Hi, we want to build a benchtop machine that grows cells for therapy labs: an automated cell expansion system that feeds, turns, warms and gasses the cells in a hollow-fibre bioreactor for days with nobody watching. All liquid has to stay in a closed single-use set, which arrives with its lines already joined and is loaded without opening a connection. The machine must never touch the liquid, and every bag line must shut if the power fails. We'd build 150 a year, with one set each.

The bought fibre bundle has 2.1 m² of surface, is 54 mm in diameter and 295 mm long, and the filled bioreactor weighs 1.5 kg. It must turn through at least a full turn, at 12 rpm or more. There are two circuits, one through the fibres and one round them. Each needs feeding and circulating at up to 400 mL/min against 0.7 bar. Hold 37 °C, and don't cook the cells if the control fails. Up to nine lines, 4.1 mm outside, run to bags hung above, 160 N in all.

It stands on a 750 mm deep bench, in a bay 700 mm wide under a shelf at 1.1 m; doors and bags may reach out over the front. Two people lift it, so 65 kg at most without bags. Mains is 100 to 240 V, 570 W at most. Premixed gas comes at up to 4 bar through a 1/4 inch quick coupling. We've chosen the 15 inch touch screen (VESA 100) and a corded barcode reader, and labs want network and USB sockets front and rear. It gets wiped with disinfectant, and no finger may reach anything that could crush it. We're an instrument shop, mostly sheet metal and machining. Our deburring tumbler takes nothing over 300 mm, and the toolroom can make three injection moulds at most.

The designer's answer:

**What the brief loads**

- Bioreactor: 1.5 kg on a turning shaft, nearly balanced.
- Bags: 160 N above the roof, on a cantilever.
- Lifting: 65 kg over four hands is 159 N a hand.
- Liquid: a leak must not reach mains or motors.

**1. One upright deck divides wet from dry**

Every drive sits on one 10 mm aluminium 6061 plate across the back of the chamber. Motors, boards and mains are behind it or down in the plinth, the set is in front. A flat deck with electronics beneath would also fit the bench, but each leak would stand on the drives' seals. On an upright deck it runs down. A drip rail throws it clear of fan and heater into a lift-out tray, which a leak sensor in the deck watches. The deck is one milled piece, so pumps, valves and rocker share one datum with the set's tray.

**2. A door that opens the corner, not only the front**

The set comes with nine bag lines on it, sealed at their ends for the bags to be welded on. Threading each through a hole would be slow. The door is a wedge that takes the chamber's right wall and the front of the roof with it. Its seam slants across the roof and is 6 mm wide there. Nine lines snap into a comb and leave through that gap, about 1 mm clear on either side. A flat front door would need holes for the lines and would leave hands reaching past the bioreactor.

The door hangs on two stainless hinges, 253 mm apart, on a 10 mm plate screwed to the deck. A 55 N magnet holds it against about 18 N of gasket force, so it opens at about 37 N at the magnet, or 35 N at the grip.

**3. Moving liquid without touching it**

Four roller pumps squeeze a soft tube of 3.2 mm bore. The tube's middle runs at a radius of 32.8 mm, so a turn moves 8.04 mm² × 2π × 32.8 = 1.66 mL. At 300 rpm that is 497 mL/min before the rollers' own displacement is taken off.

Fixed rollers would make the squeeze depend on tube tolerance, so each roller sits on a sprung arm. The spring gives 95 N at a lever of 15 mm, the roller's force acts at 20.5 mm, so the arm gives way at 70 N. The tube is estimated to shut at 45 N. The gearmotor gives 1.2 N·m against an estimated need of 1 N·m.

The race is walled all round except for two 7.5 mm gates for the tube and a 5 mm hole for a hex key. A reed switch stops the motor when the clear cover opens.

**4. Valves that shut by themselves**

Eleven pinch valves shut by spring and open by solenoid. A motor-driven pinch would stay where it was in a power cut. The spring gives about 28 N shut and 34 N open; a greased O-ring takes about 4 N, which leaves 24 N on the line against a Ø3 pin. The line snaps through a 2.5 mm mouth, which keeps it in the middle of the jaw.

**5. Turning the bioreactor**

A hollow stainless shaft runs in two 6005 bearings, 32 mm apart between centres. The bioreactor's axis is 144 mm before the front one, which carries 14.7 N × 176 / 32 = 81 N, little for this size.

A motor in line with the shaft would take the place of the absolute angle sensor. So the motor sits 60 mm below and drives by a 30-tooth pinion and a 90-tooth wheel. The drive is rated at 3 N·m. A bioreactor 10 mm out of balance needs 0.15 N·m, so there is no brake.

Range is 450° at 15 rpm. The four lines wind on a drum round the shaft, so there is no rotary joint in the sterile path. The coupling is keyed and goes in one way round only.

**6. Bags on the deck, not on the roof**

The hood is 2 mm aluminium and must slide off for service, so it carries no load. The Ø19 × 2.5 stainless pole stands 80 mm deep in a block bolted to the deck. With 40 N on each of four bars the moment is 40 × (65 + 180 + 295 + 410) = 38 N·m. Over 475 mm³ that is 80 MPa. All 160 N on the outer bar would give 138 MPa. Bars and arm add about 12 MPa; stainless 304 yields at about 205. The arm swings 90°, between pin stops.

**7. Lifting and standing**

A steel plinth pan carries the deck, with a floor pan closed into it. Two Ø10 rails run along its sides. A hand at a rail's end is 109 mm from the post: 159 N × 109 / 83 mm³ = 209 MPa. A fourfold jerk gives 836 MPa, so the rails are stainless 420 at 40 HRC, with a strength of about 1,250 MPa.

**8. Warmth, gas and power**

The chamber's front, sides and roof, about 0.5 m² behind some 12 mm of foam, would lose 0.5 × 2.9 × 17 K = 25 W. The deck and the floor are bare and lose more, so the heater has 250 W. A separate 42 °C thermostat cuts it off if the control fails.

Gas passes regulator, valve and filter to the set's gas module. The 24 V supply is rated at 320 W, but its loads come to about 247 W; with the heater the machine draws about 520 W.

**Making 150 a year**

- Plinth, panels, hood and door: laser cut and bent. Bends stiffen them, and no press tools are needed.
- Deck, races, rotors and saddles: milled aluminium, anodised. Shafts and jaws: turned stainless.
- Fascia, spill tray and set tray: thermoformed, with draft and round corners.
- Injection moulds: two, for the bezel and for the loop headers, which touch liquid. Printed PA12 is used only outside the liquid's path.
- Edges: the reader's cradle, the saddles and the service hatch are tumbled. The 302 mm hanger bars are chamfered on the mill, and five large panels are brushed by hand.
- Bought: gearmotors, solenoids, bearings, seals, sensors, supply, computer, screen and reader.

**Cables**

Mains hangs in clips inside the plinth, above its floor. Plugs differ in family or pole count, so that no lead meets a wrong voltage. Leads of one kind, such as the valves', can still be swapped and have to be checked. Door leads pass a split gland and loop loosely beside the hinge.

**Assembly and service**

1. Build pumps, valves and rocker on the bench; fit them to the deck.
2. Screw the deck to the plinth; add supply, gas parts, side frames with boards, and rear panel; wire.
3. Fit the feet to the floor, since their nuts lie inside; close the plinth with it; fit the rails.
4. Slide the hood on from behind; load the set; hang the door; stand the pole.

A rear hatch reaches regulator and filter. The pole has to come out before the hood. Pump covers open only with the door open and the bioreactor upright.

**Check against the brief**

- Closed set, no liquid connection opened, machine out of the liquid: met by layout. Loading without opening any connection: open. The gas line is plugged in at each loading, downstream of the machine's 0.2 µm filter, so the set needs a sterile filter of its own there, and the buyer has to say whether this connection is allowed; sterility to be tested.
- Bag lines shut without power: not shown yet. Each of the nine has a spring-shut valve, but the force that shuts the line has to be measured before the solenoids are chosen; leak-tightness to be tested.
- 2.1 m² bundle, full turn, 12 rpm: met, 450° and 15 rpm; life of the winding lines to be tested.
- 400 mL/min at 0.7 bar: missed until the valves surely open, and then to be tested; 497 is the geometric figure. All four pumps at once need about 4 × 1 N·m × 25 rad/s = 100 W at their shafts, out of 156 W for all drives; the motors' losses have to be worked out.
- Days unattended: at 241 rpm two rollers squeeze a pump tube 0.69 million times a day; its life is to be tested.
- 37 °C: to be tested. Overheating: a separate cut-out at 42 °C is fitted; whether the cells stand that is to be tested.
- 160 N of bags: met at 40 N a bar, with 92 MPa against 205. Nine lines: met with three hooks a bar, twelve in all; two a bar would leave the ninth bag to share one.
- Bench: met for the machine itself. Depth is 639 mm, about 705 with the mains cord; width is 588 with the bag arm forward, and about 640 at the bench's front edge with the door fully open; height is 957. At that edge the open door reaches about 387 mm to the left of the machine's middle and half the bay is 350, so the machine can't stand in the middle of the bay. A gas coupling pointing right would take 42 mm more and leave only about 20 for the hose, too little for a bend. So the elbow points inward behind the plinth, and the hose leaves along the wall; its fit there is to be tested.
- 65 kg: estimated at 52 kg, and up to 59 with set, linings and reader; to be weighed.
- 570 W: met in steady running. The 24 V loads come to about 247 W, with the drives held to 6.5 A and the valves fused at 2 A. With a supply of 90% efficiency and the heater that is about 520 W, or 5.2 A at 100 V through a 6 A inlet. Down to an efficiency of 247 / (570 − 250) = 77% it stays within 570 W. A cold PTC heater draws more at first; to be measured. Until it is warm, the controller pulses it through its solid-state relay to a mean of at most 570 − 247 / 0.9 = 296 W, so that the pumps can go on feeding the cells.
- Gas coupling, screen, reader, network and USB sockets: met. Gas at 4 bar: met, the regulator takes 10. The reader would take the lab's rear USB socket, so it has one of its own beside it. With the touch screen that makes four USB ports on the computer.
- Fingers: met at the valves and the pumps' gates by openings of 5 and 7.5 mm, too narrow for the 12 mm test finger. Under their covers the pumps rely on the cover switches, and the rocker relies on the door switch; their stopping times are to be tested.
- Disinfectant: stainless, coated metal and plastics outside; to be tested.
- Three moulds: met with two. Tumbler: met, at the price of hand brushing.

Weak spots: opening the valves is missed so far. The solenoid must start against 32 N, and one of this size may give only 20 to 28 N across the open gap. Its force curve must be checked before ordering. A stronger one must take its place, within the valves' 45 mm spacing; its current and weight have to be worked out. There is no separate stop button: the mains switch at the front cuts all power, and the risk assessment has to settle whether that will do.

**Open points, not yet in the model that follows**

- Holding up its release: stronger solenoids, the set's gas filter, the buyer's word on the gas connection, and the decision on a stop button.

design.py (build123d, millimetres) builds the pieces and their assembly, and ends with product, the parts list, where each made piece names the folder of its shop programs. Its other words: bodies: what moves as one, the first standing still; joins: how the copies of a body hold; joints: a tree, each at 0 in the pose drawn; stops: copies that meet at the end of a range; couples: gears, screws, belts and cables; springs: their two ends; cables: drawn only; order: each copy with the way it comes from, and how far; show: about six seconds of the product at work; beside: lies by the product; bends: pressed aside as the other moves; carries: the load of its use; yearly: how many are made in a year; spec: the ratings, loads, sizes and flows of such a product; drives: what moves each axis; tools: tool points with their payload. Part 1 of 4:

FILE: design.py
"""Benchtop hollow-fibre cell expansion system: an incubator with four roller pumps, eleven pinch valves and a bioreactor rocker.

X points right, Y rearward from the screen, Z up. Pieces on the deck are built in the deck's frame: z = 0 is its front face, +z points at the door.
"""

import math
from functools import cache

from build123d import *


# Cabinet
HALF, BELLY, ROOF, REAR = 241, 48, 508, 632
SHEET = 2  # most sheet metal; it is bent at a radius of one thickness
EDGE_BREAK = 0.3  # on cut edges that a hand meets: the large panels are brushed, the hanger bars chamfered, small pieces tumbled
SHOULDER, LEAN = 38, 30  # depth and angle of the chamfer that runs over the roof and round the front
SLOPE = math.tan(math.radians(LEAN))
KNEE, ROOF_HALF = ROOF - SHOULDER, HALF - SHOULDER * SLOPE
BELLY_R, CREASE_R, CURL_END = 38, 5, 190
HOOD_FRONT, SEAM_Y, SEAM_GAP = 101, 300, 2
SEAM_SLANT, SLANT_GAP = [(-87, SEAM_Y), (-176, HOOD_FRONT)], 6  # the bag lines leave the chamber by this wider part of the seam
SLANT = math.atan2(*[a - b for a, b in zip(*SEAM_SLANT)])
HOOD_PLAY, HOOD_HOLE, POLE_HOLE, COLLAR_HOLE = 1.5, 6, 35, 7.5  # the bent hood floats round deck, rear panel, screws and pole
RIM_W, RIM_T, RIM_HOLE = 20, 3, 5
HOOD_SCREWS = [(side * x, z) for side in (-1, 1) for x, z in ((229, 130), (229, 430), (120, 496))]

# Plinth, rails and feet
PLINTH_HALF, PLINTH_Y, PLINTH_Z = 203, (52, 604), (10, 46)
RAIL_X, RAIL_Z, RAIL_D, RAIL_Y, RAIL_POSTS, RAIL_FLAT, RAIL_CHAMFER = 244, 30, 10, (52, 598), (161, 489), 1, 1
RAIL_POST_D, RAIL_POST_FLATS = 13, (11, 10)  # the flats' width across and length
RAIL_FLAT_HALF, RAIL_STUD, RAIL_TAP, RAIL_BLOCK = 5.5, 12, 10, (8, 40, 30)
RAIL_POST = RAIL_X - RAIL_D / 2 + RAIL_FLAT - PLINTH_HALF
FEET = [(x, y) for x in (-184, 184) for y in (120, 566)]
PORT_Z, SWITCH_X, PORT_X, PORT_WINDOW, PORT_SCREWS = 26, -168, -81, (116, 21), [(-49, 0), (49, 0)]
JACKS = [(-20, 24, 15), (28, 20, 15)]  # RJ45 and USB-A couplers: place, width, height
GAS_INLET_X = 180
DATA_GROMMET, PLINTH_GROMMETS = (-150, 410), [(100, 545), (60, 505), (GAS_INLET_X, 562)]  # mains in, mains out, gas
FLOOR_EARTH, MAINS_LANE, MAINS_CLIPS = (128, 520), (84, 150), [(84, 380, 0), (84, 230, 0), (-10, 150, 90)]

# Door
ROLL_R, FASCIA_BACK, FASCIA_WALL, EDGE_R = 55, 72, 2.5, 4
FASCIA_DRAFT, ROLL_TOP = 2.2, ROOF - 0.7  # the brow rises to the roof
ROLL_Z = ROLL_TOP - ROLL_R
DOOR_FRONT, LINER_Y, DOOR_LEFT = 44.5, 86, 89
RECESS_HALF, RECESS_FLOOR, SILL_Z, SILL_RISE = 178, 38.5, 146, 12
BEZEL_HALF, BEZEL_Z, BEZEL_WALL = 175, 171, 3
SCREEN_Z, SCREEN_Y, WINDOW = 320, 13, (316, 237)
LIP_Y = SCREEN_Y - 2.8  # the bezel's lip squeezes its gasket from 4 to 2.8
BEZEL_BOSSES = [(x, z) for x in (-150, 150) for z in (184, 466)]
VESA = [(x, SCREEN_Z + z) for x in (-50, 50) for z in (-50, 50)]  # VESA 100
GRIP_Z, GRIP = 322, (28, 126)
LENS_Y, LENS_W, LENS_Z, LENS_DEPTH = 77, 8, 455, 14.5
FASCIA_SCREW = (53, 452)
DOOR_GROMMET = (-110, 250)
CATCH, DOOR_SWITCH, STRIKER_T, STRIKER_STUD, MAGNET_SEAT, GASKET_T = (205, 277), (205, 88), 3, 9, (20, 1.5), 8.5

# Hinges
HINGE_X, HINGE_Y, KNUCKLE, DOOR_SWING = -238, 93, 4.5, 110
HINGES, LEAF_Z, LEAF_FRONT, ARM_H = (160, 413), (-31, 21), 67, 16  # heights of the arms; the leaf's ends from there
LEAF_T, BUSH_BORE, HINGE_PIN_HOLE = 10, 4.1, 4.03  # pressing the bush in closes it by 0.04
STRAP_END, STRAP_Z = -110, (-17, 7)  # the leaf's strap spreads the door's load over the liner
LEAF_SCREWS = [(-202, -19), (-202, 9), (-160, -5), (-120, -5)]
ARM_HOOD_SCREWS, ARM_WALL_SCREWS = (121, 171), (137, 155)
WALL_X, WALL_T, WALL_Z, POST_Y, POST_COUNTERBORE = -229, 10, (90, 460), (92, 104), (8, 6.5)
POST_SCREWS, WALL_SCREWS = ([(WALL_X + WALL_T / 2, z) for z in heights] for heights in ((108, 286, 448), (100, 220, 330, 440)))

# Linings and tubing guide
INSULATION, LINING_T = 12, 1
CEILING = ROOF - SHEET - INSULATION
LINER_SCREWS = [(y, 451) for y in (130, 250)]
GUIDE_U, GUIDE_V, GUIDE_H = (14, 205), (-16, 9), 11  # along the slanted seam from its rear end, and across it from the hood's edge
GUIDE_SLOTS, GUIDE_SCREWS = [(42 + 9 * k, 3.1) for k in range(9)], [(u, -9) for u in (28, 110, 190)]
DRAIN_LEVEL, DRAIN_CLIPS = 19, (200, 400)

# Pole, hangers and reader
POLE_X, POLE_Y, POLE_D, POLE_WALL, POLE_FOOT, POLE_BEND = -187, 339, 19, 2.5, 426, 30
ARM_Z, ARM_REACH, POLE_TURN = 940, 420, -90
BARS, BAR, BAR_WALL, BAR_WEB = (65, 180, 295, 410), (24, 302, 52), 3, (4, 10)  # width, length, height; the web's faces above the bar's foot
SADDLE_HALF, SADDLE_TOP, SADDLE_SCREW_Y, SADDLE_SCREW_Z = 66, 17, 56, -5
HOOKS, HOOK_R, HOOK_WIRE, HOOK_SHANK, HOOK_BEND, HOOK_TIP, HOOK_THREAD = (-92, -10, 72), 10, 4, 18, 140, 2, 9
COLLAR_SCREWS = [(23.5 * math.cos(math.radians(a)), 23.5 * math.sin(math.radians(a))) for a in (45, 135, 225, 315)]
SOCKET, SOCKET_Z, SOCKET_SCREWS, STOP_PIN_Z = 50, (416, ROOF - SHEET), [(x, z) for x in (-16, 16) for z in (434, 482)], 503.2
POLE_BORE, STOP_PIN, STOP_POCKET, PLUG_HEAD, COLLAR_T, COLLAR_GROOVE = POLE_D + 0.1, 5, 8, 3, 3, (22.2, -0.9, 1.9)  # groove: diameter and walls
CRADLE_Z, CRADLE_TURN, CRADLE_H, CRADLE_HALF, CRADLE_REACH, PRONG_GAP, CLAMP_Y = 681, 172, 27, 27, 128, 36, 18

# Deck
DECK_Y, DECK = 304, 10
TUBE_LEVEL, TRAY_LEVEL = 30, 24  # heights over the deck of the tubes' middle and the tray's underside
DECK_FOOT_SCREWS, DECK_EARTH = (-178, 0, 178), (110, 158)
PUMPS = {"IC inlet": (-160, 339, 0), "EC inlet": (160, 339, 180), "IC circulation": (-160, 215, 0), "EC circulation": (160, 215, 180)}
VALVES = {"cell": (-90, 455, 90), "reagent": (-45, 455, 90), "IC media": (0, 455, 90), "wash": (45, 455, 90), "EC media": (90, 455, 90),
          "distribution": (22, 400, 0), "air removal": (-58, 388, 90),
          "IC circulation": (-68, 168, 90), "harvest": (-23, 168, 90), "IC waste": (22, 168, 90), "EC waste": (67, 168, 90)}
STATIONS = {"IC inlet": (-68, 216, 90), "IC outlet": (0, 214, 0), "EC inlet": (45, 350, 0), "EC outlet": (67, 277, 90)}
AIR_CHAMBER, LEVEL_SENSORS, AIR_DETECTOR, SENSOR_SCREWS = (-58, 300), (274, 326), (76, 402), [(-12, 0), (12, 0)]
TRAY_Z, TRAY_HALF, TRAY_POSTS, FITTING = (140, 484), 117, [(-18, 352), (42, 250)], (46, 88)
GAS_MODULE, GAS_LEVEL, HOLDER_SCREWS, GAS_PORT = (-150, 412), 58, [(-12, 0), (12, 0)], (-135, 462)
MODULE_D, MODULE_PORTS, HOLDER_X, SAMPLE_PORT, CHAMBER_LEVEL = 40, (-40, 30), (-50, 26), (67, 216), 37.5
DECK_GLAND, GLAND_SCREWS, PROBE, THERMOSTAT, LEAK_SENSOR = (-184, 116), [(0, -21), (0, 21)], (-52, 110), (-10, 120), (-158, 53)
SENSOR_REACH = {DOOR_SWITCH: 5, PROBE: 16, LEAK_SENSOR: 10.7}  # set by their lock nuts
GRILLE_HALF, DRIP_HALF, DRIP_SECTION, DECK_SEAL = 29, 164, [(0, 139), (24, 124), (24, 121), (0, 129)], (22, 3)  # the section in level and height
FAN, FAN_HOLES, HEATER, HEATER_SCREWS = (-100, 98), [(x, y) for x in (-35.75, 35.75) for y in (-35.75, 35.75)], (85, 98), [(-52, 0), (52, 0)]  # 80 mm fan
DUCT_HALF, DUCT_Z, DUCT_DEPTH, DUCT_SCREWS, DUCT_GROMMETS = 148, (52, 143), 64, [(x, z) for x in (-160, 160) for z in (72, 124)], [(-40, 98), (20, 98)]

# Gearmotors: pilot 25, four M4 on 35, flatted shaft 8
MOTOR_D, MOTOR_L, MOTOR_PILOT, MOTOR_SHAFT, MOTOR_FLAT = 42, 115, 25, 8, 3.5
MOTOR_SCREWS = [(17.5 * math.cos(math.radians(a)), 17.5 * math.sin(math.radians(a))) for a in (45, 135, 225, 315)]

# Pumps
RACE_R, RACE_X, RACE_HALF, RACE_H, RACE_FLOOR, RACE_LEDGE = 36, (-42, 40), 46, 41, 5, 22.5
PUMP_SPIGOT, PUMP_BACK, PUMP_BEARINGS, PUMP_GRUB_Z = 46, -30, (-27, -9), -14
FLANGE_BACK, MOTOR_COUNTERBORE, PUMP_SHAFT_TIP, PUMP_SHAFT_FLAT, PUMP_BORE_END, AXLE_D = -20, 7.5, 31, 4.3, -2, 6
RACE_SCREWS = [(27.5 * math.cos(math.radians(a)), 27.5 * math.sin(math.radians(a))) for a in (45, 135, 225, 315)]
ROTOR_Z, ROTOR_GRUB_Z, GUIDE_PIN_Z, HUB_HALF, TUBE_GATE = (8, 13), 27, 36, 15.5, 7.5
ARM_X, PIVOT_Y, ROLLER_Y, ARM_R, ARM_T, ROLLER_D, ROLLER_H = 23, -12, 10.5, 5.5, 9.8, 16, 11.8
ARM_FOOT = ROTOR_Z[1] + 0.1
ARM_GIVE = math.degrees(math.asin((ARM_X - ARM_R - HUB_HALF) / (ROLLER_Y - PIVOT_Y)))
# 95 N at 15 from the pivot press the roller with 70 N; the soft tube (55 Shore A, 7 MPa at most) shuts at about 45 N, and is squeezed to 2.7 between walls of 3.2.
ROLLER_SPRING = dict(wire=1.4, outer=7.5, active_coils=8, free_length=22.4, fitted_length=18)
SPRING_X, SPRING_Y, SPRING_Z = 6.5, 3, 18
COVER_T, LUGS, COVER_MAGNETS = 6, (11.5, 17.5), [(28, 41), (28, -41)]
LUG_DROP, MAGNET_HOLE, SWITCH_HOLE, COVER_EYE = 8, 6.1, 5.1, 3.2
COVER_AXIS = (RACE_X[0] - COVER_T / 2, RACE_H + COVER_T / 2)
PUMP_TUBE, LINE_D, HEADER_X = (6.4, 3.2), 4.1, 57
LOOP_R = RACE_R - PUMP_TUBE[0] / 2

# Pinch valves
VALVE_NOSE, VALVE_BACK, VALVE_SCREWS, VALVE_SLOT, VALVE_STROKE = 20, -35, [(-18, 0), (18, 0)], 5, 4.5
VALVE_MOUTH, VALVE_ENTRY, ANVIL_PIN = 2.5, (4, 1.5), 3  # the line of 4.1 snaps through the mouth; the entry's width and depth
ANVIL_Z = TUBE_LEVEL + (VALVE_SLOT + ANVIL_PIN) / 2
VALVE_ROOF, VALVE_TIP = ANVIL_Z + 2, ANVIL_Z + 5
JAW_D, JAW_COLLAR, SOLENOID_NOSE = 10, (-11, -8), 8
VALVE_FLANGE, SOLENOID_THREAD, SOLENOID_TAP, JAW_TAIL, JAW_TAP, JAW_GROOVE = -16, 16, 11, -23, -15, (7.35, 10, 12.2)  # groove: diameter and walls
VALVE_SPRING = dict(wire=1.2, outer=13.5, active_coils=8, free_length=40, fitted_length=16)

# Pressure stations
STATION_NECK, STATION_FLOOR, STATION_BORE, STATION_RELIEF, STATION_RIM = -20, 9.4, 6, (10.6, 2), 22.7
TRANSDUCER_H, POD_FACE = 8, 19  # between them an O-ring of 2 is squeezed to 1.6
STATION_GROOVE, POD_WINDOW = (24.6, 14, 16.1), 31  # the pod's clips catch in the groove: its diameter and walls

# Rocker
ROCKER_Z, ROCKER_SPIGOT, ROCKER_BACK, ROCKER_BEARINGS, SHAFT_Z, LATCH_Z = 277, 56, -56, (-56, -24), (-80, 80), 54
SHAFT_D, SHAFT_BORE, SHAFT_FLAT, SOCKET_BORE, SOCKET_END, LATCH_HOLE, KEY_SLOT = 24, 12.1, 11, 16, 30, 8, (5, 6)
ROCKER_SCREWS = [(38 * math.cos(math.radians(a)), 38 * math.sin(math.radians(a))) for a in (0, 90, 180, 270)]
CAP_SCREWS = [(28.5 * math.cos(math.radians(a)), 28.5 * math.sin(math.radians(a))) for a in (30, 150, 270)]
MODULE, WHEEL_TEETH, PINION_TEETH, BACKLASH, WHEEL_Z, PINION_Z = 1, 90, 30, 0.08, (-78, -68), (-79, -67)
MOTOR_DROP = MODULE * (WHEEL_TEETH + PINION_TEETH) / 2
WHEEL_GRUB_Z, PINION_GRUB_Z, PLATE_Z, PLATE_POSTS, FLAG_R = -64, -84, (-95, -90), [(-42, -42), (42, -42), (0, 60)], 36
FITTING_SCREWS, HOME_SCREWS = [(-9, -33), (9, 33)], [(-9, 0), (9, 0)]

# Disposable set: 11,500 fibres of 0.2 bore, 2.1 m2
REACTOR_D, REACTOR_L, REACTOR_LEVEL, SIDE_PORT_X = 58, 295, 126, 118
REACTOR_WALL, HEADER_DEPTH, PORT_BORE, SIDE_PORT_HOLE = 2, 2, 4.2, 9
COUPLING_SCREWS = [(x, y) for x in (-16, 16) for y in (-36, 36)]
ROCKER_RANGE, EYE_R, EYE_ANGLES, EYE_LEVEL, DRUM_D, GUIDE_LEGS = (-180, 270), 34, (270, 0, 90, 180), 56, 36, [(29, 14), (29, -14), (-29, -14)]
EYE_LAG = -sum(ROCKER_RANGE) / 2  # the coupling's eyes face those on the tray in the middle of the range

# Electronics bay
PANEL_Y = REAR - RIM_T - SHEET
FRAME_X, FRAME_Z, FRAME_DOWEL = 218, (96, 404), (205, 250)
FRAME_SCREWS, PANEL_SCREWS = ([(FRAME_DOWEL[0], z) for z in heights] for heights in ((106, 394), (150, 350)))
PANEL_FOOT_SCREWS = [(x, 590) for x in (-150, 0, 130)]
BOARD, BOARD_HOLES, BOARD_LIFT = (200, 110), [(x, y) for x in (-94, -5.5, 94) for y in (-49, 49)], 10
BOARD_Y, BOARD_Z, BOARD_T = 518, (180, 320), 1.6
CONTROL_SOCKETS = {name: (-80 + 13.3 * k, -40) for k, name in enumerate(
    ["leak", "probe", "door", "low level", "high level", "air", *[f"{name} pressure" for name in STATIONS], "angle", "chamber fan", "bay fan"])}
CONTROL_SOCKETS |= {name: (-46 + 15.5 * k, 40) for k, name in enumerate(
    ["valve power", "drive power", "supply", "heater", "gas", "lights", "valve bus", "drive bus", "computer"])} | {"supply": (-15, 35)}
VALVE_SOCKETS = {name: (-40 + 23 * (k % 6), 40 if k < 6 else -40) for k, name in enumerate(VALVES)} | {"power": (-80, -40), "bus": (-62, -40)}
MOTORS = ["EC inlet", "IC inlet", "IC circulation", "rocker", "EC circulation"]
DRIVE_SOCKETS = {name: (36 - 28 * k, -40) for k, name in enumerate(MOTORS)} | {"power": (62, -40), "bus": (79, -40)}
DRIVE_SOCKETS |= {f"{name} switch": (DRIVE_SOCKETS[name][0], -26) for name in MOTORS}
SUPPLY, SUPPLY_SCREWS = (-80, 505), [(x, y) for x in (-75, 75) for y in (-25, 25)]
SUPPLY_PLATE_SCREWS, PLINTH_EARTH = [(-30, -65), (115, -65), (115, 50)], (62, 562)
RELAY, RELAY_SCREWS, RELAY_FOOT = (70, 440), [(0, -23.8), (0, 23.8)], 4
GAS_BRACKET, GAS_BRACKET_SCREWS, GAS_PARTS, GAS_Z = (125, 490), [(16, -50), (16, 50)], (-48, 0, 48), 100
COMPUTER, COMPUTER_SCREWS = (-70, 300), [(x, z) for x in (-37.5, 37.5) for z in (-37.5, 37.5)]  # VESA 75
BAY_FAN, BAY_VENTS, REAR_PORTS, MAINS_INLET, INLET_SCREWS, EARTH_STUD = (110, 400), (-70, 110), (-110, 440), (160, 90), [(-20, 0), (20, 0)], (105, 90)
READER_SOCKET, READER_SOCKET_SCREWS = (-20, 440), [(-17, 0), (17, 0)]  # level with the rear ports
HATCH, HATCH_WINDOW, HATCH_SCREWS = (112, 240), (140, 190), [(x, z) for x in (-55, 55) for z in (-103, 103)]
SPILL_HALF, SPILL_Y, SPILL_DEPTH = 186, (103, 301.2), 20
SPILL_FLOOR, GUTTER, SPILL_FEET = (13.5, 10.5), 18, [(x, 70) for x in (-150, 150)]  # the floor's depth at the gutter and at the front

CLEAR = {3: 3.4, 4: 4.5, 5: 5.5, 6: 6.6, 8: 9, 12: 12.5}
PITCH = {3: 0.5, 4: 0.7, 5: 0.8, 6: 1, 8: 1.25}
CLINCH_HOLE = {3: 4.2, 4: 5.4}
PIN_HOLE = {3: 2.98, 4: 3.98}  # reamed for dowels m6 to be pressed in
GROMMET_HOLE, PLUG_HOLE = 16, 26  # the larger passes moulded HDMI, USB and RJ45 plugs
RELIEF, RELIEF_D = 1.5, {4: 3.1, 8: 6.6}  # thread undercuts
LOW = (Align.CENTER, Align.CENTER, Align.MIN)


# Features

def block(x0, x1, y0, y1, z0, z1, mode=Mode.ADD):
    with Locations(((x0 + x1) / 2, (y0 + y1) / 2, (z0 + z1) / 2)):
        Box(abs(x1 - x0), abs(y1 - y0), abs(z1 - z0), mode=mode)


def rod(d, start, end, at=((0, 0),), along="z", mode=Mode.ADD):
    """Cylinders along an axis; at holds their other two coordinates."""
    middle = (start + end) / 2
    places = [{"x": Pos(middle, u, v) * Rot(0, 90, 0), "y": Pos(u, middle, v) * Rot(90, 0, 0), "z": Pos(u, v, middle)}[along] for u, v in at]
    with Locations(*places):
        Cylinder(d / 2, abs(end - start), mode=mode)


def bore(d, start, end, at=((0, 0),), along="z"):
    rod(d, start, end, at, along, Mode.SUBTRACT)


def tapped(d, mouth, end, at=((0, 0),), along="z"):
    """Blind threads, with the tap drill three pitches deeper."""
    bore(d, mouth, end, at, along)
    bore(d - PITCH[d], mouth, end + math.copysign(3 * PITCH[d], end - mouth), at, along)


def about(centre, pattern, turn=0):
    """A pattern of points, turned and set about a centre."""
    c, s = math.cos(math.radians(turn)), math.sin(math.radians(turn))
    return [(centre[0] + x * c - y * s, centre[1] + x * s + y * c) for x, y in pattern]


def outline(*corners):
    """A polygon whose corners are (x, y) or (x, y, radius)."""
    with BuildSketch() as sketch:
        Polygon(*[c[:2] for c in corners], align=None)
        for x, y, radius in (c for c in corners if len(c) == 3):
            fillet(sketch.vertices().sort_by_distance((x, y, 0))[0], radius)
    return sketch.sketch


def both_sides(*corners):
    """The corners of a right half, and their mirror images."""
    return [*corners, *[(-c[0], *c[1:]) for c in reversed(corners)]]


def prism(sketch, start, end, along="z", mode=Mode.ADD):
    """Extrudes a sketch drawn in the other two coordinates."""
    plane, way = {"x": (Plane.YZ.offset(start), (1, 0, 0)), "y": (Plane.XZ.offset(-start), (0, 1, 0)), "z": (Plane.XY.offset(start), (0, 0, 1))}[along]
    extrude(plane * sketch, amount=end - start, dir=way, mode=mode)


def rounded(width, height, radius, *at):
    with BuildSketch() as sketch:
        with Locations(*(at or [(0, 0)])):
            if 2 * radius < min(width, height):
                RectangleRounded(width, height, radius)
            else:
                SlotOverall(max(width, height), min(width, height), rotation=90 * (height > width))
    return sketch.sketch


def turned(*profile, axis=Axis.Z):
    """Revolves a profile of (radius, z) corners, or of (x, radius) corners about X."""
    revolve(Plane.XZ * outline(*profile), axis=axis)


def flange(a, b, out, up, height, wings=(0, 0)):
    """Bends a leg up from the flat's edge a-b, which lies on the outer face. wings lengthen the leg to close a corner."""
    a, edge, r = Vector(a), Vector(b) - Vector(a), 2 * SHEET
    way, plane = edge.normalized(), Plane(a, x_dir=out, z_dir=Vector(out).cross(Vector(up)))
    with BuildSketch() as bend:
        with Locations((0, r)):
            Circle(r)
            Circle(SHEET, mode=Mode.SUBTRACT)
        Rectangle(r, r, align=Align.MIN, mode=Mode.INTERSECT)
    leg = outline((SHEET, r), (r, r), (r, height), (SHEET, height))
    extrude(plane * bend.sketch, amount=edge.length, dir=way)
    extrude(Pos(-way * wings[0]) * (plane * leg), amount=edge.length + sum(wings), dir=way)


def break_edges(part, size, thickness=SHEET, below=math.inf):
    """Breaks a panel's cut edges on both faces, but for its round holes. A size of 0 leaves the blank as the laser cuts it."""
    if size:
        cut = {face for face in part.faces() if any(thickness - 0.01 < edge.length < 1.2 * thickness for edge in face.edges().filter_by(GeomType.LINE))}
        rims = {edge for face in cut for edge in face.edges()}
        chamfer([edge for face in part.faces() if face not in cut for edge in face.edges() if edge in rims and not edge.is_closed and edge.center().Z < below], size)


def section(inset=0.0, foot=None, crease=None):
    """The cabinet's outline in x and z, inset all round; with foot, a tongue down to that height."""
    x, top, low = HALF - inset, ROOF - inset, BELLY + inset
    crease = crease or max(CREASE_R - inset, 2)
    tongue = [(CURL_END - 2, foot), (CURL_END - 2, low)] if foot else []
    return outline(*both_sides(*tongue, (x, low, BELLY_R - inset), (x, KNEE - inset * math.tan(math.radians(LEAN / 2)), crease), (ROOF_HALF - inset * SLOPE, top, crease)))


def grille(at, half=37):
    """Finger-safe slots 5 wide over an 80 mm fan."""
    with BuildSketch() as sketch:
        for x in range(-32, 33, 8):
            with Locations((at[0] + x, at[1])):
                SlotOverall(2 * min(round(math.sqrt(37 ** 2 - x ** 2)), half), 5, rotation=90)
    return sketch.sketch


def on_slant(*points):
    """In plan, points given along and across the slanted seam."""
    return about(SEAM_SLANT[0], points, -90 - math.degrees(SLANT))


def beside_slant(across, y):
    """In plan, the point at a depth that lies so far on the door's side of the hood's slanted edge."""
    x0, y0 = SEAM_SLANT[0]
    return x0 + (y - y0) * math.tan(SLANT) + across / math.cos(SLANT), y


def gear_outline(teeth):
    """Involute spur teeth of 20 degrees; the first is centred on +x."""
    pitch, angle = MODULE * teeth / 2, math.radians(20)
    base, tip, root = pitch * math.cos(angle), pitch + MODULE, pitch - 1.25 * MODULE
    involute = lambda a: math.tan(a) - a
    half = lambda r: (math.pi * MODULE / 2 - BACKLASH) / (2 * pitch) + involute(angle) - involute(math.acos(min(base / r, 1)))
    point = lambda r, k, side: (r * math.cos(2 * math.pi * k / teeth + side * half(r)), r * math.sin(2 * math.pi * k / teeth + side * half(r)))
    edges = []
    for k in range(teeth):
        edges += [Edge.make_three_point_arc(point(root, k, -1), point(pitch, k, -1), point(tip, k, -1)), Edge.make_line(point(tip, k, -1), point(tip, k, 1)),
                  Edge.make_three_point_arc(point(tip, k, 1), point(pitch, k, 1), point(root, k, 1)), Edge.make_line(point(root, k, 1), point(root, k + 1, -1))]
    return Face(Wire(edges))


# Plinth

def make_plinth(edge=EDGE_BREAK):
    """An upturned pan that carries the deck and the electronics."""
    x, (y0, y1), (z0, z1), r = PLINTH_HALF, PLINTH_Y, PLINTH_Z, 2 * SHEET
    with BuildPart() as part:
        block(r - x, x - r, y0 + r, y1 - r, z1 - SHEET, z1)
        for side in (-1, 1):
            flange((side * (x - r), y0 + r, z1), (side * (x - r), y1 - r, z1), (side, 0, 0), (0, 0, -1), z1 - z0, wings=(1.5, 1.5))
        for y, way in ((y0 + r, -1), (y1 - r, 1)):
            flange((r - x, y, z1), (x - r, y, z1), (0, way, 0), (0, 0, -1), z1 - z0, wings=(r, r))
        prism(rounded(*PORT_WINDOW, 5, (PORT_X, PORT_Z)), y0, y0 + SHEET, "y", Mode.SUBTRACT)
        prism(rounded(36, 19, 1, (SWITCH_X, PORT_Z)), y0, y0 + SHEET, "y", Mode.SUBTRACT)
        bore(CLEAR[12], y1 - SHEET, y1, [(GAS_INLET_X, PORT_Z)], "y")
        bore(CLEAR[8], -x, x, [(y, RAIL_Z) for y in RAIL_POSTS], "x")
        bore(CLEAR[5], z1 - SHEET, z1, [(u, DECK_Y + DECK / 2) for u in DECK_FOOT_SCREWS])
        bore(10, z1 - SHEET, z1, about(SUPPLY, SUPPLY_SCREWS))
        bore(CLINCH_HOLE[4], z1 - SHEET, z1, about(SUPPLY, SUPPLY_PLATE_SCREWS) + about(RELAY, RELAY_SCREWS))
        bore(4, z1 - SHEET, z1, [PLINTH_EARTH])
        bore(CLEAR[4], z1 - SHEET, z1, PANEL_FOOT_SCREWS + about(GAS_BRACKET, GAS_BRACKET_SCREWS))
        bore(GROMMET_HOLE, z1 - SHEET, z1, PLINTH_GROMMETS)
        bore(PLUG_HOLE, z1 - SHEET, z1, [DATA_GROMMET])
        break_edges(part, edge, below=z1 - r - SHEET)
    return part.part


def make_plinth_floor():
    """Closes the plinth from below and takes the feet"""
    x, (y0, y1), (z0, z1) = PLINTH_HALF - 3 * SHEET, (PLINTH_Y[0] + 2.5, PLINTH_Y[1] - 2.5), PLINTH_Z
    with BuildPart() as part:
        block(-x, x, y0, y1, z0, z0 + SHEET)
        for side in (-1, 1):
            flange((side * x, y0, z0), (side * x, y1, z0), (side, 0, 0), (0, 0, 1), z1 - z0 - 2 * SHEET)
        bore(CLEAR[8], z0, z0 + SHEET, FEET)
        bore(4, z0, z0 + SHEET, [FLOOR_EARTH])
        bore(CLEAR[8], -PLINTH_HALF, PLINTH_HALF, [(y, RAIL_Z) for y in RAIL_POSTS], "x")
    return part.part


def jack_windows(at, way=1):
    return [rounded(w + 1, h + 1, 1, (at[0] + way * x, at[1])) for x, w, h in JACKS]


def make_port_plate():
    """The floor of the recess that holds the data sockets."""
    with BuildPart() as part:
        prism(rounded(PORT_WINDOW[0] + 20, 26, 2), 0, SHEET)
        for window in jack_windows((0, 0)):
            prism(window, 0, SHEET, mode=Mode.SUBTRACT)
        bore(CLEAR[4], 0, SHEET, PORT_SCREWS)
    return part.part


def make_rail():
    """A carrying rail with a flat on either side at each post. Tempered to 40 HRC and straightened, it bears four times its share of the weight (760 MPa)."""
    r, half = RAIL_D / 2, (RAIL_Y[1] - RAIL_Y[0]) / 2
    posts = [y - sum(RAIL_Y) / 2 for y in RAIL_POSTS]
    with BuildPart() as part:
        rod(RAIL_D, -half, half)
        chamfer(part.edges().filter_by(GeomType.CIRCLE), RAIL_CHAMFER)
        for z in posts:
            for side in (-1, 1):
                block(side * (r - RAIL_FLAT), side * r, -r, r, z - RAIL_FLAT_HALF, z + RAIL_FLAT_HALF, Mode.SUBTRACT)
        bore(CLEAR[4], -r, r, [(0, z) for z in posts], "x")
    return part.part


def make_rail_post():
    """Its M8 x 1 stud draws the plinth's wall and floor against the rail block."""
    length, r, (across, flat) = RAIL_POST, RAIL_POST_D / 2, RAIL_POST_FLATS
    with BuildPart() as part:
        turned((0, -RAIL_STUD), (3.4, -RAIL_STUD), (4, 0.6 - RAIL_STUD), (4, -RELIEF), (RELIEF_D[8] / 2, -RELIEF), (RELIEF_D[8] / 2, 0),
               (r - 0.3, 0), (r, 0.3), (r, length - 1.5), (r - 1.5, length), (0, length))
        for side in (-1, 1):
            block(side * across / 2, side * r, -r, r, length - flat, length, Mode.SUBTRACT)
        tapped(4, length, length - RAIL_TAP)
    return part.part


def make_rail_block():
    """Welded inside the floor's flange; it takes a post's moment, and the plinth's top stands on it. z = 0 is the post's axis"""
    (thick, long, high), top = RAIL_BLOCK, PLINTH_Z[1] - SHEET - RAIL_Z
    with BuildPart() as part:
        block(-thick / 2, thick / 2, -long / 2, long / 2, top - high, top)
        bore(8, -thick / 2, thick / 2, along="x")
    return part.part


# Hood

def skin(y0, y1):
    """The cabinet's sheet between two depths, open underneath."""
    prism(section() - section(SHEET), y0, y1, "y")
    block(-CURL_END, CURL_END, y0, y1, BELLY - 1, BELLY + SHEET + 1, Mode.SUBTRACT)


def seam(gap=0.0, slant_gap=0.0):
    """In plan, all that lies behind the door's seam, grown by its gaps."""
    (x0, y0), (x1, y1) = SEAM_SLANT
    return outline((HALF + 9, y0 - gap), (x0 + slant_gap, y0 - gap), (x1 + slant_gap, y1 - gap), (-HALF - 9, y1 - gap), (-HALF - 9, REAR + 9), (HALF + 9, REAR + 9))


def make_hood(edge=EDGE_BREAK):
    with BuildPart() as part:
        skin(HOOD_FRONT, REAR)
        prism(seam(), 0, ROOF + 1, mode=Mode.INTERSECT)
        bore(HOOD_HOLE, -HALF, SHEET - HALF, [(y, z) for y in ARM_HOOD_SCREWS for z in HINGES], "x")
        bore(POLE_HOLE, ROOF - SHEET, ROOF, [(POLE_X, POLE_Y)])
        bore(COLLAR_HOLE, ROOF - SHEET, ROOF, about((POLE_X, POLE_Y), COLLAR_SCREWS))
        break_edges(part, edge)
    return part.part


def make_hood_rim(edge=EDGE_BREAK):
    """Welded into the hood's rear edge; it lies on the rear panel"""
    with BuildPart() as part:
        prism(section(SHEET) - section(SHEET + RIM_W), REAR - RIM_T, REAR, "y")
        block(-CURL_END, CURL_END, REAR - RIM_T, REAR, BELLY, BELLY + 2 * RIM_W, Mode.SUBTRACT)
        bore(RIM_HOLE, REAR - RIM_T, REAR, HOOD_SCREWS, "y")
        break_edges(part, edge, RIM_T)
    return part.part


# Door

def hinge_notches(x0, x1, y0, y1):
    for z in HINGES:
        block(x0, x1, y0, y1, z + LEAF_Z[0] - 1, z + LEAF_Z[1] + 1, Mode.SUBTRACT)


def make_door_shell(edge=EDGE_BREAK):
    """The wedge that takes the right wall and the front of the roof with it."""
    lens0, lens1, top = LENS_Y - LENS_W / 2 - 0.5, LENS_Y + LENS_W / 2 + 0.5, ROLL_TOP - DOOR_FRONT
    with BuildPart() as part:
        skin(DOOR_FRONT, SEAM_Y)
        prism(seam(SEAM_GAP, SLANT_GAP), 0, ROOF + 1, mode=Mode.SUBTRACT)
        prism(outline((0, 0), (DOOR_FRONT, 0), (DOOR_FRONT, top, ROLL_R - DOOR_FRONT), (lens0, top), (lens0, LENS_Z - 0.5), (lens1, LENS_Z - 0.5),
                      (lens1, ROOF + 1), (0, ROOF + 1)), -HALF, HALF, "x", Mode.SUBTRACT)
        block(6 - ROOF_HALF, ROOF_HALF - 6, FASCIA_BACK + 1, lens1, ROOF - SHEET, ROOF)
        block(-HALF, SHEET - HALF, DOOR_LEFT, HOOD_FRONT, WALL_Z[0] - 1, WALL_Z[1] + 1, Mode.SUBTRACT)
        hinge_notches(-HALF, SHEET - HALF, LEAF_FRONT - 1, HOOD_FRONT)
        bore(CLEAR[3], HALF - SHEET, HALF, [FASCIA_SCREW], "x")
        break_edges(part, edge)
    return part.part


def make_door_liner():
    """The chamber's front wall; screen, fascia and hinge leaves are screwed to it"""
    back, r = LINER_Y + SHEET, 2 * SHEET
    x, top, low, reach = HALF - SHEET - r, ROOF - SHEET - r, BELLY + SHEET + r, back - DOOR_FRONT - 2
    with BuildPart() as part:
        prism(section(SHEET + r), LINER_Y, back, "y")
        for side in (-1, 1):
            flange((side * x, back, BELLY + BELLY_R + 4), (side * x, back, LENS_Z + 12), (side, 0, 0), (0, -1, 0), reach)
        block(-HALF, HALF, DOOR_FRONT, LENS_Y - LENS_W, LENS_Z + 7, LENS_Z + 12, Mode.SUBTRACT)
        flange((-200, back, top), (200, back, top), (0, 0, 1), (0, -1, 0), back - FASCIA_BACK - 1.5)
        flange((-200, back, low), (200, back, low), (0, 0, -1), (0, -1, 0), reach)
        hinge_notches(-HALF, WALL_X, LEAF_FRONT - 1, back)
        bore(CLEAR[5], LINER_Y, back, [p for z in HINGES for p in about((0, z), LEAF_SCREWS)], "y")
        bore(CLEAR[4], LINER_Y, back, BEZEL_BOSSES + VESA, "y")
        bore(PLUG_HOLE, LINER_Y, back, [DOOR_GROMMET], "y")
        bore(CLINCH_HOLE[3], x, HALF, [FASCIA_SCREW], "x")
    return part.part


def make_door_rib():
    """Stiffens the door's rear edge and meets the gasket, the catch and the door switch"""
    y1 = SEAM_Y - SEAM_GAP
    with BuildPart() as part:
        prism(section(SHEET) - section(SHEET + RIM_W), y1 - 4, y1, "y")
        block(-HALF, CURL_END, y1 - 4, y1, BELLY, ROOF - SHEET - RIM_W, Mode.SUBTRACT)
        block(-HALF, SEAM_SLANT[0][0] + SLANT_GAP + 2, y1 - 4, y1, BELLY, ROOF, Mode.SUBTRACT)
        for x, z in (CATCH, DOOR_SWITCH):
            prism(rounded(40, 22, 6, (x + 9, z)), y1 - 4, y1, "y")
        bore(4, y1 - 4, y1, [CATCH], "y")
    return part.part


def make_door_lining():
    """The chamber's right wall and ceiling: a wipeable skin over the door's foam, sealed round its edges with silicone"""
    inset, y0, y1 = SHEET + INSULATION, LINER_Y + SHEET, SEAM_Y - SEAM_GAP - 4
    with BuildPart() as part:
        prism(section(inset, crease=2 + LINING_T) - section(inset + LINING_T, crease=2), y0, y1, "y")
        prism(outline(beside_slant(GUIDE_V[1] + 3, y0), (HALF, y0), (HALF, y1), beside_slant(GUIDE_V[1] + 3, y1)), BELLY + BELLY_R + 2, ROOF, mode=Mode.INTERSECT)
    return part.part


@cache
def fascia_form(inset):
    """The fascia's face, inset by a wall, as a solid that runs on past its trimmed edges."""
    x, deep, corner, foot = ROOF_HALF - inset * SLOPE, ROLL_R - 5, HALF - BELLY_R, BELLY + BELLY_R
    wide, back = x + (deep - inset) * SLOPE, FASCIA_BACK + 8
    edge = [(x, inset, EDGE_R - inset), (wide, deep)]
    plan = outline(*both_sides(*edge, (wide, ROLL_R)))
    rim = outline((corner, inset), *edge, (wide, back), (corner, back))
    axis, roll = Axis((corner, 0, foot), (0, 1, 0)), Axis((0, ROLL_R, ROLL_Z), (-1, 0, 0))
    with BuildPart() as recess:
        half, lean = RECESS_HALF + inset, RECESS_FLOOR * math.tan(math.radians(3))
        prism(outline(*both_sides((half + 10 * lean / RECESS_FLOOR, -10), (half - lean, RECESS_FLOOR + inset))), 0, ROOF + 20)
        rise = SILL_RISE / RECESS_FLOOR
        sill = lambda y: SILL_Z + rise * y - inset * math.hypot(1, rise)
        prism(outline((-20, sill(-20)), (60, sill(60)), (60, 0), (-20, 0)), -HALF, HALF, "x", Mode.SUBTRACT)
        fillet([e for e in recess.edges() if e.center().Z < SILL_Z + 20 and abs(e.center().X) > 100], 9 + inset)
        fillet([e for e in recess.edges() if e.center().Y > RECESS_FLOOR - 0.1 and e.center().Z < ROOF], 2 + inset)
    with BuildPart() as part:
        prism(plan, foot, ROLL_Z)
        revolve(Pos(0, 0, ROLL_Z) * plan, roll, 90 - FASCIA_DRAFT)
        extrude((Pos(0, 0, ROLL_Z) * plan).rotate(roll, 90 - FASCIA_DRAFT), amount=back - ROLL_R + 2, dir=Vector(0, 1, 0).rotate(Axis.X, FASCIA_DRAFT))
        block(-wide, wide, ROLL_R, back, foot, ROLL_Z + 3)
        bend = revolve(Pos(0, 0, foot) * rim, axis, 90)
        mirror(bend, Plane.YZ)
        extrude((Pos(0, 0, foot) * rim).rotate(axis, 90), amount=2 * corner, dir=(-1, 0, 0))
        add(recess.part, mode=Mode.SUBTRACT)
        lip = [e for e in part.edges() if all(recess.part.shell().distance_to(e @ t) < 1e-4 for t in (0.3, 0.7)) and sharp(part.part, e)]
        fillet(lip, EDGE_R - inset)
    return part.part


def sharp(solid, edge):
    a, b = [f for f in solid.faces() if any(edge.is_same(e) for e in f.edges())]
    return a.normal_at(edge @ 0.5).dot(b.normal_at(edge @ 0.5)) < 0.99


GRIP_PLANE = Plane((ROOF_HALF + 22 * SLOPE, 22, GRIP_Z), x_dir=(SLOPE, 1, 0), z_dir=(1, -SLOPE, 0))


def make_fascia():
    """Thermoformed; a chamfer runs round its face, and the screen sits in a recess with a sloping sill."""
    with BuildPart() as part:
        add(fascia_form(0))
        add(fascia_form(FASCIA_WALL), mode=Mode.SUBTRACT)
        prism(outline(*both_sides((HALF, BELLY, BELLY_R), (HALF, ROOF + 5))), -5, FASCIA_BACK, "y", Mode.INTERSECT)
        prism(rounded(280, 200, 10, (0, SCREEN_Z)), RECESS_FLOOR - 1, RECESS_FLOOR + 4, "y", Mode.SUBTRACT)
        bore(CLEAR[4], RECESS_FLOOR - 1, RECESS_FLOOR + 4, BEZEL_BOSSES, "y")
        extrude(GRIP_PLANE * rounded(*GRIP, 8), amount=4, both=True, mode=Mode.SUBTRACT)
    return part.part


def make_finger_cup():
    """Bonded behind the opening in the fascia's right chamfer; z = 0 is the chamfer's face."""
    with BuildPart() as part:
        prism(rounded(GRIP[0] + 5, GRIP[1] + 16, 9), -FASCIA_WALL - 2, -FASCIA_WALL)
        prism(rounded(GRIP[0] + 4, GRIP[1] + 4, 10), -16, -FASCIA_WALL)
        fillet(part.edges().group_by(Axis.Z)[0], 7)
        with BuildPart(mode=Mode.SUBTRACT) as hollow:
            prism(rounded(*GRIP, 8), -14, 0)
            fillet(hollow.edges().group_by(Axis.Z)[0], 5)
    return part.part


BEZEL_BACK, DRAFT = RECESS_FLOOR - 2.5, 1


def bezel_form(inset):
    """The bezel's outside, inset by a wall; sides and foot widen rearward by the draft."""
    lean = (ROLL_R + 5) * math.tan(math.radians(DRAFT))
    with BuildPart() as part:
        extrude(Plane.XZ.offset(-ROLL_R - 5) * rounded(2 * (BEZEL_HALF - inset + lean / 2), 400, 8 - inset, (0, BEZEL_Z + inset - lean / 2 + 200)), amount=ROLL_R + 5 - inset, taper=DRAFT)
        prism(outline((inset, 0), (ROLL_R + 6, 0), (ROLL_R + 6, ROLL_TOP - inset), (inset, ROLL_TOP - inset, ROLL_R - inset)), -HALF, HALF, "x", Mode.INTERSECT)
        if not inset:
            fillet([e for e in part.edges() if e.center().Y < 20 and abs(e.center().X) > BEZEL_HALF - 9 or e.center().Y < 1 and e.center().Z < BEZEL_Z + 2], 2.5)
    return part.part


def bezel_window():
    """The opening, which widens toward the front."""
    with BuildPart() as part:
        extrude(Plane.XZ.offset(-LIP_Y) * rounded(*WINDOW, 3, (0, SCREEN_Z)), amount=LIP_Y, taper=-3)
    return part.part


def make_bezel():
    """Moulded: the black frame round the screen, with its band over the roll."""
    with BuildPart() as part:
        add(bezel_form(0))
        add(bezel_form(BEZEL_WALL), mode=Mode.SUBTRACT)
        block(-HALF, HALF, BEZEL_BACK, ROLL_R + 10, 0, ROOF + 1, Mode.SUBTRACT)
        extrude(Plane.XZ.offset(-LIP_Y) * rounded(WINDOW[0] + 7, WINDOW[1] + 7, 6.5, (0, SCREEN_Z)), amount=LIP_Y - 1, taper=-DRAFT)
        add(bezel_window(), mode=Mode.SUBTRACT)
        for x, z in BEZEL_BOSSES:
            foot = 1 if z < SCREEN_Z else 3.5
            with Locations(Pos(x, foot, z) * Rot(-90, 0, 0)):
                Cone(5.2, 4.6, RECESS_FLOOR - foot, align=LOW)
            with Locations(Pos(x, foot + 2.2, z) * Rot(-90, 0, 0)):
                Cone(1.9, 2.4, RECESS_FLOOR - foot - 2.2, align=LOW, mode=Mode.SUBTRACT)
        bore(5, RECESS_FLOOR - 8, RECESS_FLOOR, BEZEL_BOSSES, "y")
    return part.part


SHOULDER_PLANE = Plane((HALF - SHOULDER * SLOPE / 2, 0, KNEE + SHOULDER / 2), x_dir=(0, 1, 0), z_dir=(1, 0, SLOPE))


def make_status_lens():
    """A light guide in the right shoulder, symmetric in y; its lower end is bonded to the liner's flange."""
    with BuildPart() as part:
        prism(section() - section(SHEET), -LENS_W / 2, LENS_W / 2, "y")
        block(ROOF_HALF - 5.5, HALF, -LENS_W, LENS_W, LENS_Z, ROOF, Mode.INTERSECT)
        with Locations(SHOULDER_PLANE.offset(-LENS_DEPTH)):
            Box(LENS_W, 24, LENS_DEPTH - 1, align=LOW)
            Cylinder(2.55, 8, align=LOW, mode=Mode.SUBTRACT)
    return part.part


def make_hinge_leaf():
    """About the pin; z = 0 is the middle of the arm. The floor of its fork meets the arm at the end of the swing."""
    k, front, back, inner = KNUCKLE, LEAF_FRONT - HINGE_Y, LINER_Y - HINGE_Y, -194 - HINGE_X
    floor = -k * math.tan(math.radians(DOOR_SWING / 2))
    with BuildPart() as part:
        prism(outline((-k, front), (k, front), (k, back - LEAF_T), (inner, back - LEAF_T), (inner, back), (k, back), (k, k), (-k, k)), *LEAF_Z)
        block(inner, STRAP_END - HINGE_X, back - LEAF_T, back, *STRAP_Z)
        fillet([e for e in part.edges().filter_by(Axis.Y) if abs(e.center().X - inner) < 0.1 and LEAF_Z[0] < e.center().Z < LEAF_Z[1]], 6.5)
        block(-k, k, floor, k, -ARM_H / 2 - 0.3, ARM_H / 2 + 1, Mode.SUBTRACT)
        bore(HINGE_PIN_HOLE, *LEAF_Z)
        bore(5, back - LEAF_T, back, about((-HINGE_X, 0), LEAF_SCREWS), "y")
    return part.part


def make_hinge_arm():
    """About the pin; it lies between the hood and the chamber wall and is screwed to both."""
    k, edge, outer, inner = KNUCKLE, HOOD_FRONT - HINGE_Y - 0.3, SHEET - HALF - HINGE_X, WALL_X - HINGE_X
    with BuildPart() as part:
        prism(outline((k, 0), (k, 6, 6), (inner, 12), (inner, 90), (outer, 90), (outer, edge), (-k, edge), (-k, 0)), -ARM_H / 2, ARM_H / 2)
        rod(2 * k, -ARM_H / 2, ARM_H / 2)
        bore(6, -ARM_H / 2, ARM_H / 2)
        bore(4, outer, inner, [(y - HINGE_Y, 0) for y in ARM_HOOD_SCREWS], "x")
        bore(5, outer, inner, [(y - HINGE_Y, 0) for y in ARM_WALL_SCREWS], "x")
    return part.part


def make_hinge_bush():
    """Its flange carries the door's weight; 60 N on the open door press the pin into it with 40 MPa"""
    with BuildPart() as part:
        turned((BUSH_BORE / 2, 1), (4.3, 1), (4.3, 0), (3.02, 0), (3.02, 1.3 - ARM_H), (2.8, 1 - ARM_H), (BUSH_BORE / 2, 1 - ARM_H))
    return part.part


def make_hinge_post():
    """Fills the gap behind the door's hinged edge and carries its gasket; the pins pass in its rebate."""
    with BuildPart() as part:
        block(SHEET - HALF, -209, *POST_Y, *WALL_Z)
        block(-HALF, HINGE_X + 2.5, POST_Y[0], HINGE_Y + 2.5, *WALL_Z, Mode.SUBTRACT)
        for z in HINGES:
            block(-HALF, WALL_X + 1.5, *POST_Y, z + LEAF_Z[0] - 2, z + LEAF_Z[1] + 2, Mode.SUBTRACT)
        bore(CLEAR[4], *POST_Y, POST_SCREWS, "y")
        bore(POST_COUNTERBORE[0], POST_Y[0], POST_Y[0] + POST_COUNTERBORE[1], POST_SCREWS, "y")
    return part.part


# Pole, hangers and cradle; the pole's axis is z and its arm points along +x

def make_pole():
    """The stop pin's hole lies across the bend's plane, where the bags' moment puts no stress."""
    with BuildPart() as part:
        with BuildLine(Plane.XZ):
            FilletPolyline((0, POLE_FOOT), (0, ARM_Z), (ARM_REACH, ARM_Z), radius=POLE_BEND)
        with BuildSketch(Plane.XY.offset(POLE_FOOT)):
            Circle(POLE_D / 2)
            Circle(POLE_D / 2 - POLE_WALL, mode=Mode.SUBTRACT)
        sweep()
        bore(STOP_PIN, -POLE_D, POLE_D, [(0, STOP_PIN_Z)], "y")
    return part.part


def make_pole_plug():
    r, inside = POLE_D / 2, POLE_D / 2 - POLE_WALL - 0.05
    with BuildPart() as part:
        turned((0, PLUG_HEAD), (r - 0.5, PLUG_HEAD), (r, PLUG_HEAD - 0.5), (r, 0), (inside, 0), (inside, -11.5), (inside - 0.5, -12), (0, -12))
    return part.part


def make_pole_socket():
    """Both ends of the pole's cross pin run in quarter-circle pockets on top"""
    (z0, z1), half, reach = SOCKET_Z, SOCKET / 2, 19.5
    with BuildPart() as part:
        block(-half, half, -half, half, z0, z1)
        bore(POLE_BORE, POLE_FOOT, z1)
        bore(12, z0, z1)
        with BuildSketch(Plane.XY.offset(z1)) as pocket:
            Circle(reach)
            with Locations(*[(side * (half + STOP_PIN) / 2, -side * (half + STOP_PIN) / 2) for side in (-1, 1)]):
                Rectangle(half, half, mode=Mode.SUBTRACT)
            fillet([v for v in pocket.vertices() if math.hypot(v.X, v.Y) > reach - 1], 2.2)
        extrude(amount=-STOP_POCKET, mode=Mode.SUBTRACT)
        tapped(4, z1, z1 - 10, COLLAR_SCREWS)
        tapped(6, -half, 13 - half, SOCKET_SCREWS, "y")
    return part.part


def make_pole_collar():
    """Covers the hole in the roof; its O-ring seals the pole and brakes it."""
    r, top, (groove, low, high) = POLE_D / 2 + 0.15, COLLAR_T, COLLAR_GROOVE
    with BuildPart() as part:
        turned((r, -2), (POLE_HOLE / 2 - 2.5, -2), (POLE_HOLE / 2 - 2, -1.5), (POLE_HOLE / 2 - 2, 0), (28.5, 0), (28.5, top - 1), (27.5, top), (r + 0.3, top), (r, top - 0.3),
               (r, high), (groove / 2, high), (groove / 2, low), (r, low))
        bore(CLEAR[4], 0, top, COLLAR_SCREWS)
    return part.part


BAR_SECTION = both_sides(*[(BAR[0] / 2 - BAR_WALL * inner, z - BAR[2]) for inner, z in ((1, BAR_WEB[0]), (1, 0), (0, 0), (0, BAR[2]), (1, BAR[2]), (1, BAR_WEB[1]))])


def make_hanger_bar():
    """An extruded H section along y; z = 0 is the axis of the arm."""
    width, length, height = BAR
    out, low, high = width / 2, BAR_WEB[0] - height, BAR_WEB[1] - height
    with BuildPart() as part:
        prism(outline(*BAR_SECTION), -length / 2, length / 2, "y")
        prism(outline(*both_sides((length / 2 - 3, -height), (length / 2, 3 - height), (length / 2, -3), (length / 2 - 3, 0))), -out, out, "x", Mode.INTERSECT)
        bore(POLE_D + 0.4, -out, out, along="x")
        bore(CLEAR[3], -out, out, [(side * SADDLE_SCREW_Y, SADDLE_SCREW_Z) for side in (-1, 1)], "x")
        bore(4, low, high, [(0, y) for y in HOOKS])
    return part.part


def make_saddle():
    """Sits in the hanger bar and is locked on the arm by a set screw."""
    half = BAR[0] / 2 - BAR_WALL - 0.05
    with BuildPart() as part:
        prism(outline(*both_sides((SADDLE_HALF, -16), (SADDLE_HALF, 1), (30, SADDLE_TOP, 10))), -half, half, "x")
        bore(POLE_BORE, -half, half, along="x")
        bore(3, -half, half, [(side * SADDLE_SCREW_Y, SADDLE_SCREW_Z) for side in (-1, 1)], "x")
        bore(6, 0, SADDLE_TOP)
    return part.part


def make_bag_hook():
    """Its tip ends 13 under the bar, for a bag's eye to pass."""
    with BuildPart() as part:
        with BuildLine(Plane.YZ):
            Line((0, 0), (0, -HOOK_SHANK))
            bow = CenterArc((HOOK_R, -HOOK_SHANK), HOOK_R, 180, HOOK_BEND)
            Line(bow @ 1, bow @ 1 + (bow % 1) * HOOK_TIP)
        with BuildSketch():
            Circle(HOOK_WIRE / 2)
        sweep()
    return part.part


def cradle_side():
    tip = CRADLE_REACH
    return outline((0.5, 0), (tip, 0, 20), (tip, CRADLE_H), (tip - 6, CRADLE_H), (tip - 6, 6, 14), (90, 6, 30), (40, CRADLE_H), (0.5, CRADLE_H))

def make_cradle():
    """A fork for the reader; with its cap it is clamped on the pole at any height."""
    with BuildPart() as part:
        prism(cradle_side(), -CRADLE_HALF, CRADLE_HALF, "y")
        prism(rounded(200, PRONG_GAP, 8, (134, 0)), 0, CRADLE_H, mode=Mode.SUBTRACT)
        bore(POLE_D, 0, CRADLE_H)
        tapped(5, 0.5, 14.5, [(side * CLAMP_Y, CRADLE_H / 2) for side in (-1, 1)], "x")
    return part.part


def make_cradle_cap():
    screws = [(side * CLAMP_Y, CRADLE_H / 2) for side in (-1, 1)]
    with BuildPart() as part:
        prism(outline((-0.5, -CRADLE_HALF), (-0.5, CRADLE_HALF), (-26, CRADLE_HALF, 3), (-26, -CRADLE_HALF, 3)), 0, CRADLE_H)
        bore(POLE_D, 0, CRADLE_H)
        bore(CLEAR[5], -26, 0, screws, "x")
        bore(10, -26, -14, screws, "x")
    return part.part


# The barcode reader, in the cradle's frame: its head lies on the prongs and looks at the pole
READER_HEAD = [(24, 44, 62, 32), (38, 41, 68, 38), (60, 35, 70, 42), (84, 27, 66, 44), (104, 21, 54, 34), (119, 19, 28, 14)]  # x, middle z, width, height
READER_GRIP = [(16, 82, 54, 34), (-12, 92, 42, 34), (-40, 104, 36, 31), (-70, 118, 32, 27)]  # z, middle x, length, width
READER_CORD = (126, 0, -90)


def head_slice(x, z, width, height):
    return Plane.YZ.offset(x) * rounded(width, height, height * 0.42, (0, z))


def grip_slice(z, x, length, width):
    return Plane.XY.offset(z) * rounded(length, width, width * 0.45, (x, 0))


def make_reader():
    with BuildPart() as part:
        loft([head_slice(*row) for row in READER_HEAD[1:]])
        loft([grip_slice(*row) for row in READER_GRIP])
        for side in (-1, 1):
            prism(cradle_side(), side * (PRONG_GAP / 2 - 0.5), side * 40, "y", Mode.SUBTRACT)
        block(0, 44, -40, 40, 0, CRADLE_H, Mode.SUBTRACT)
        prism(rounded(22, 14, 5, (72, 0)), -22, 10)
    return part.part


def make_reader_nose():
    """The rubber frame round the reader's window."""
    x, z, width, height = READER_HEAD[0]
    with BuildPart() as part:
        loft([head_slice(*row) for row in READER_HEAD[:2]])
        prism(rounded(width - 12, height - 12, 7, (0, z)), x, x + 6, "x", Mode.SUBTRACT)
        block(0, 44, -40, 40, 0, CRADLE_H, Mode.SUBTRACT)
    return part.part


def make_reader_boot():
    z, x, length, width = READER_GRIP[-1]
    with BuildPart() as part:
        loft([grip_slice(z, x, length, width), grip_slice(z - 10, x + 2, length + 6, width), grip_slice(READER_CORD[2], x - 2, length + 12, width - 4)])
    return part.part


# Frame, liners and gaskets

def placed(table, pattern):
    return [p for x, z, turn in table.values() for p in about((x, z), pattern, turn)]


def mirrored(points):
    return [(side * x, z) for side in (-1, 1) for x, z in points]


def make_deck():
    """The plate that carries every drive; x and y are the cabinet's x and z."""
    rocker, centre = (0, ROCKER_Z), [(0, 0)]
    sensors = [(AIR_CHAMBER[0], z) for z in LEVEL_SENSORS] + [AIR_DETECTOR]
    holes = {
        ROCKER_SPIGOT: [rocker], PUMP_SPIGOT: placed(PUMPS, centre), VALVE_NOSE: placed(VALVES, centre),
        CLEAR[12]: placed(STATIONS, centre) + [GAS_PORT],
        CLEAR[6]: about((POLE_X, 0), SOCKET_SCREWS) + sensors + placed(PUMPS, COVER_MAGNETS[1:]),
        CLEAR[5]: WALL_SCREWS, CLEAR[4]: placed(PUMPS, RACE_SCREWS) + mirrored(FRAME_SCREWS), CLEAR[3]: [p for at in sensors for p in about(at, SENSOR_SCREWS)],
        PLUG_HOLE: [DECK_GLAND], PIN_HOLE[4]: mirrored([FRAME_DOWEL]), 8: [DOOR_SWITCH, PROBE, LEAK_SENSOR], 5: about(rocker, ROCKER_SCREWS + PLATE_POSTS), 3: placed(VALVES, VALVE_SCREWS),
        4: about(rocker, FITTING_SCREWS) + about(FAN, FAN_HOLES) + about(HEATER, HEATER_SCREWS) + about(GAS_MODULE, HOLDER_SCREWS)
        + TRAY_POSTS + DUCT_SCREWS + about(DECK_GLAND, GLAND_SCREWS) + [CATCH, DECK_EARTH, THERMOSTAT]}
    with BuildPart() as part:
        prism(section(SHEET + HOOD_PLAY, foot=PLINTH_Z[1]), -DECK, 0)
        fillet([e for e in part.edges().filter_by(Axis.Z) if abs(e.center().X) < CURL_END and BELLY < e.center().Y < ROCKER_Z], 2.2)
        for d, at in holes.items():
            bore(d, -DECK, 0, at)
        bore(MAGNET_SEAT[0], -MAGNET_SEAT[1], 0, [CATCH])
        for at in (FAN, HEATER):
            prism(grille(at, GRILLE_HALF), -DECK, 0, mode=Mode.SUBTRACT)
        tapped(5, PLINTH_Z[1], PLINTH_Z[1] + 12, [(x, -DECK / 2) for x in DECK_FOOT_SCREWS], "y")
    return part.part


def make_side_frame():
    """The right one; turned over about y it is the left. z = 0 is its middle."""
    front, half, r = DECK_Y + DECK, (FRAME_Z[1] - FRAME_Z[0]) / 2, 2 * SHEET
    middle = sum(FRAME_Z) / 2
    standoffs = sorted({(BOARD_Y + side * u, z - middle + v) for z in BOARD_Z for side in (-1, 1) for u, v in BOARD_HOLES})
    with BuildPart() as part:
        block(FRAME_X - SHEET, FRAME_X, front + r, PANEL_Y - r, -half, half)
        for y, way in ((front + r, -1), (PANEL_Y - r, 1)):
            flange((FRAME_X, y, -half), (FRAME_X, y, half), (0, way, 0), (-1, 0, 0), 21)
        bore(CLINCH_HOLE[4], front, front + SHEET, about((0, -middle), FRAME_SCREWS), "y")
        bore(4.2, front, front + SHEET, about((0, -middle), [FRAME_DOWEL]), "y")
        bore(CLINCH_HOLE[4], PANEL_Y - SHEET, PANEL_Y, about((0, -middle), PANEL_SCREWS), "y")
        bore(CLINCH_HOLE[3], FRAME_X - SHEET, FRAME_X, standoffs, "x")
        prism(rounded(70, 240, 10, (front + 55, 0)), FRAME_X - SHEET, FRAME_X, "x", Mode.SUBTRACT)
    return part.part
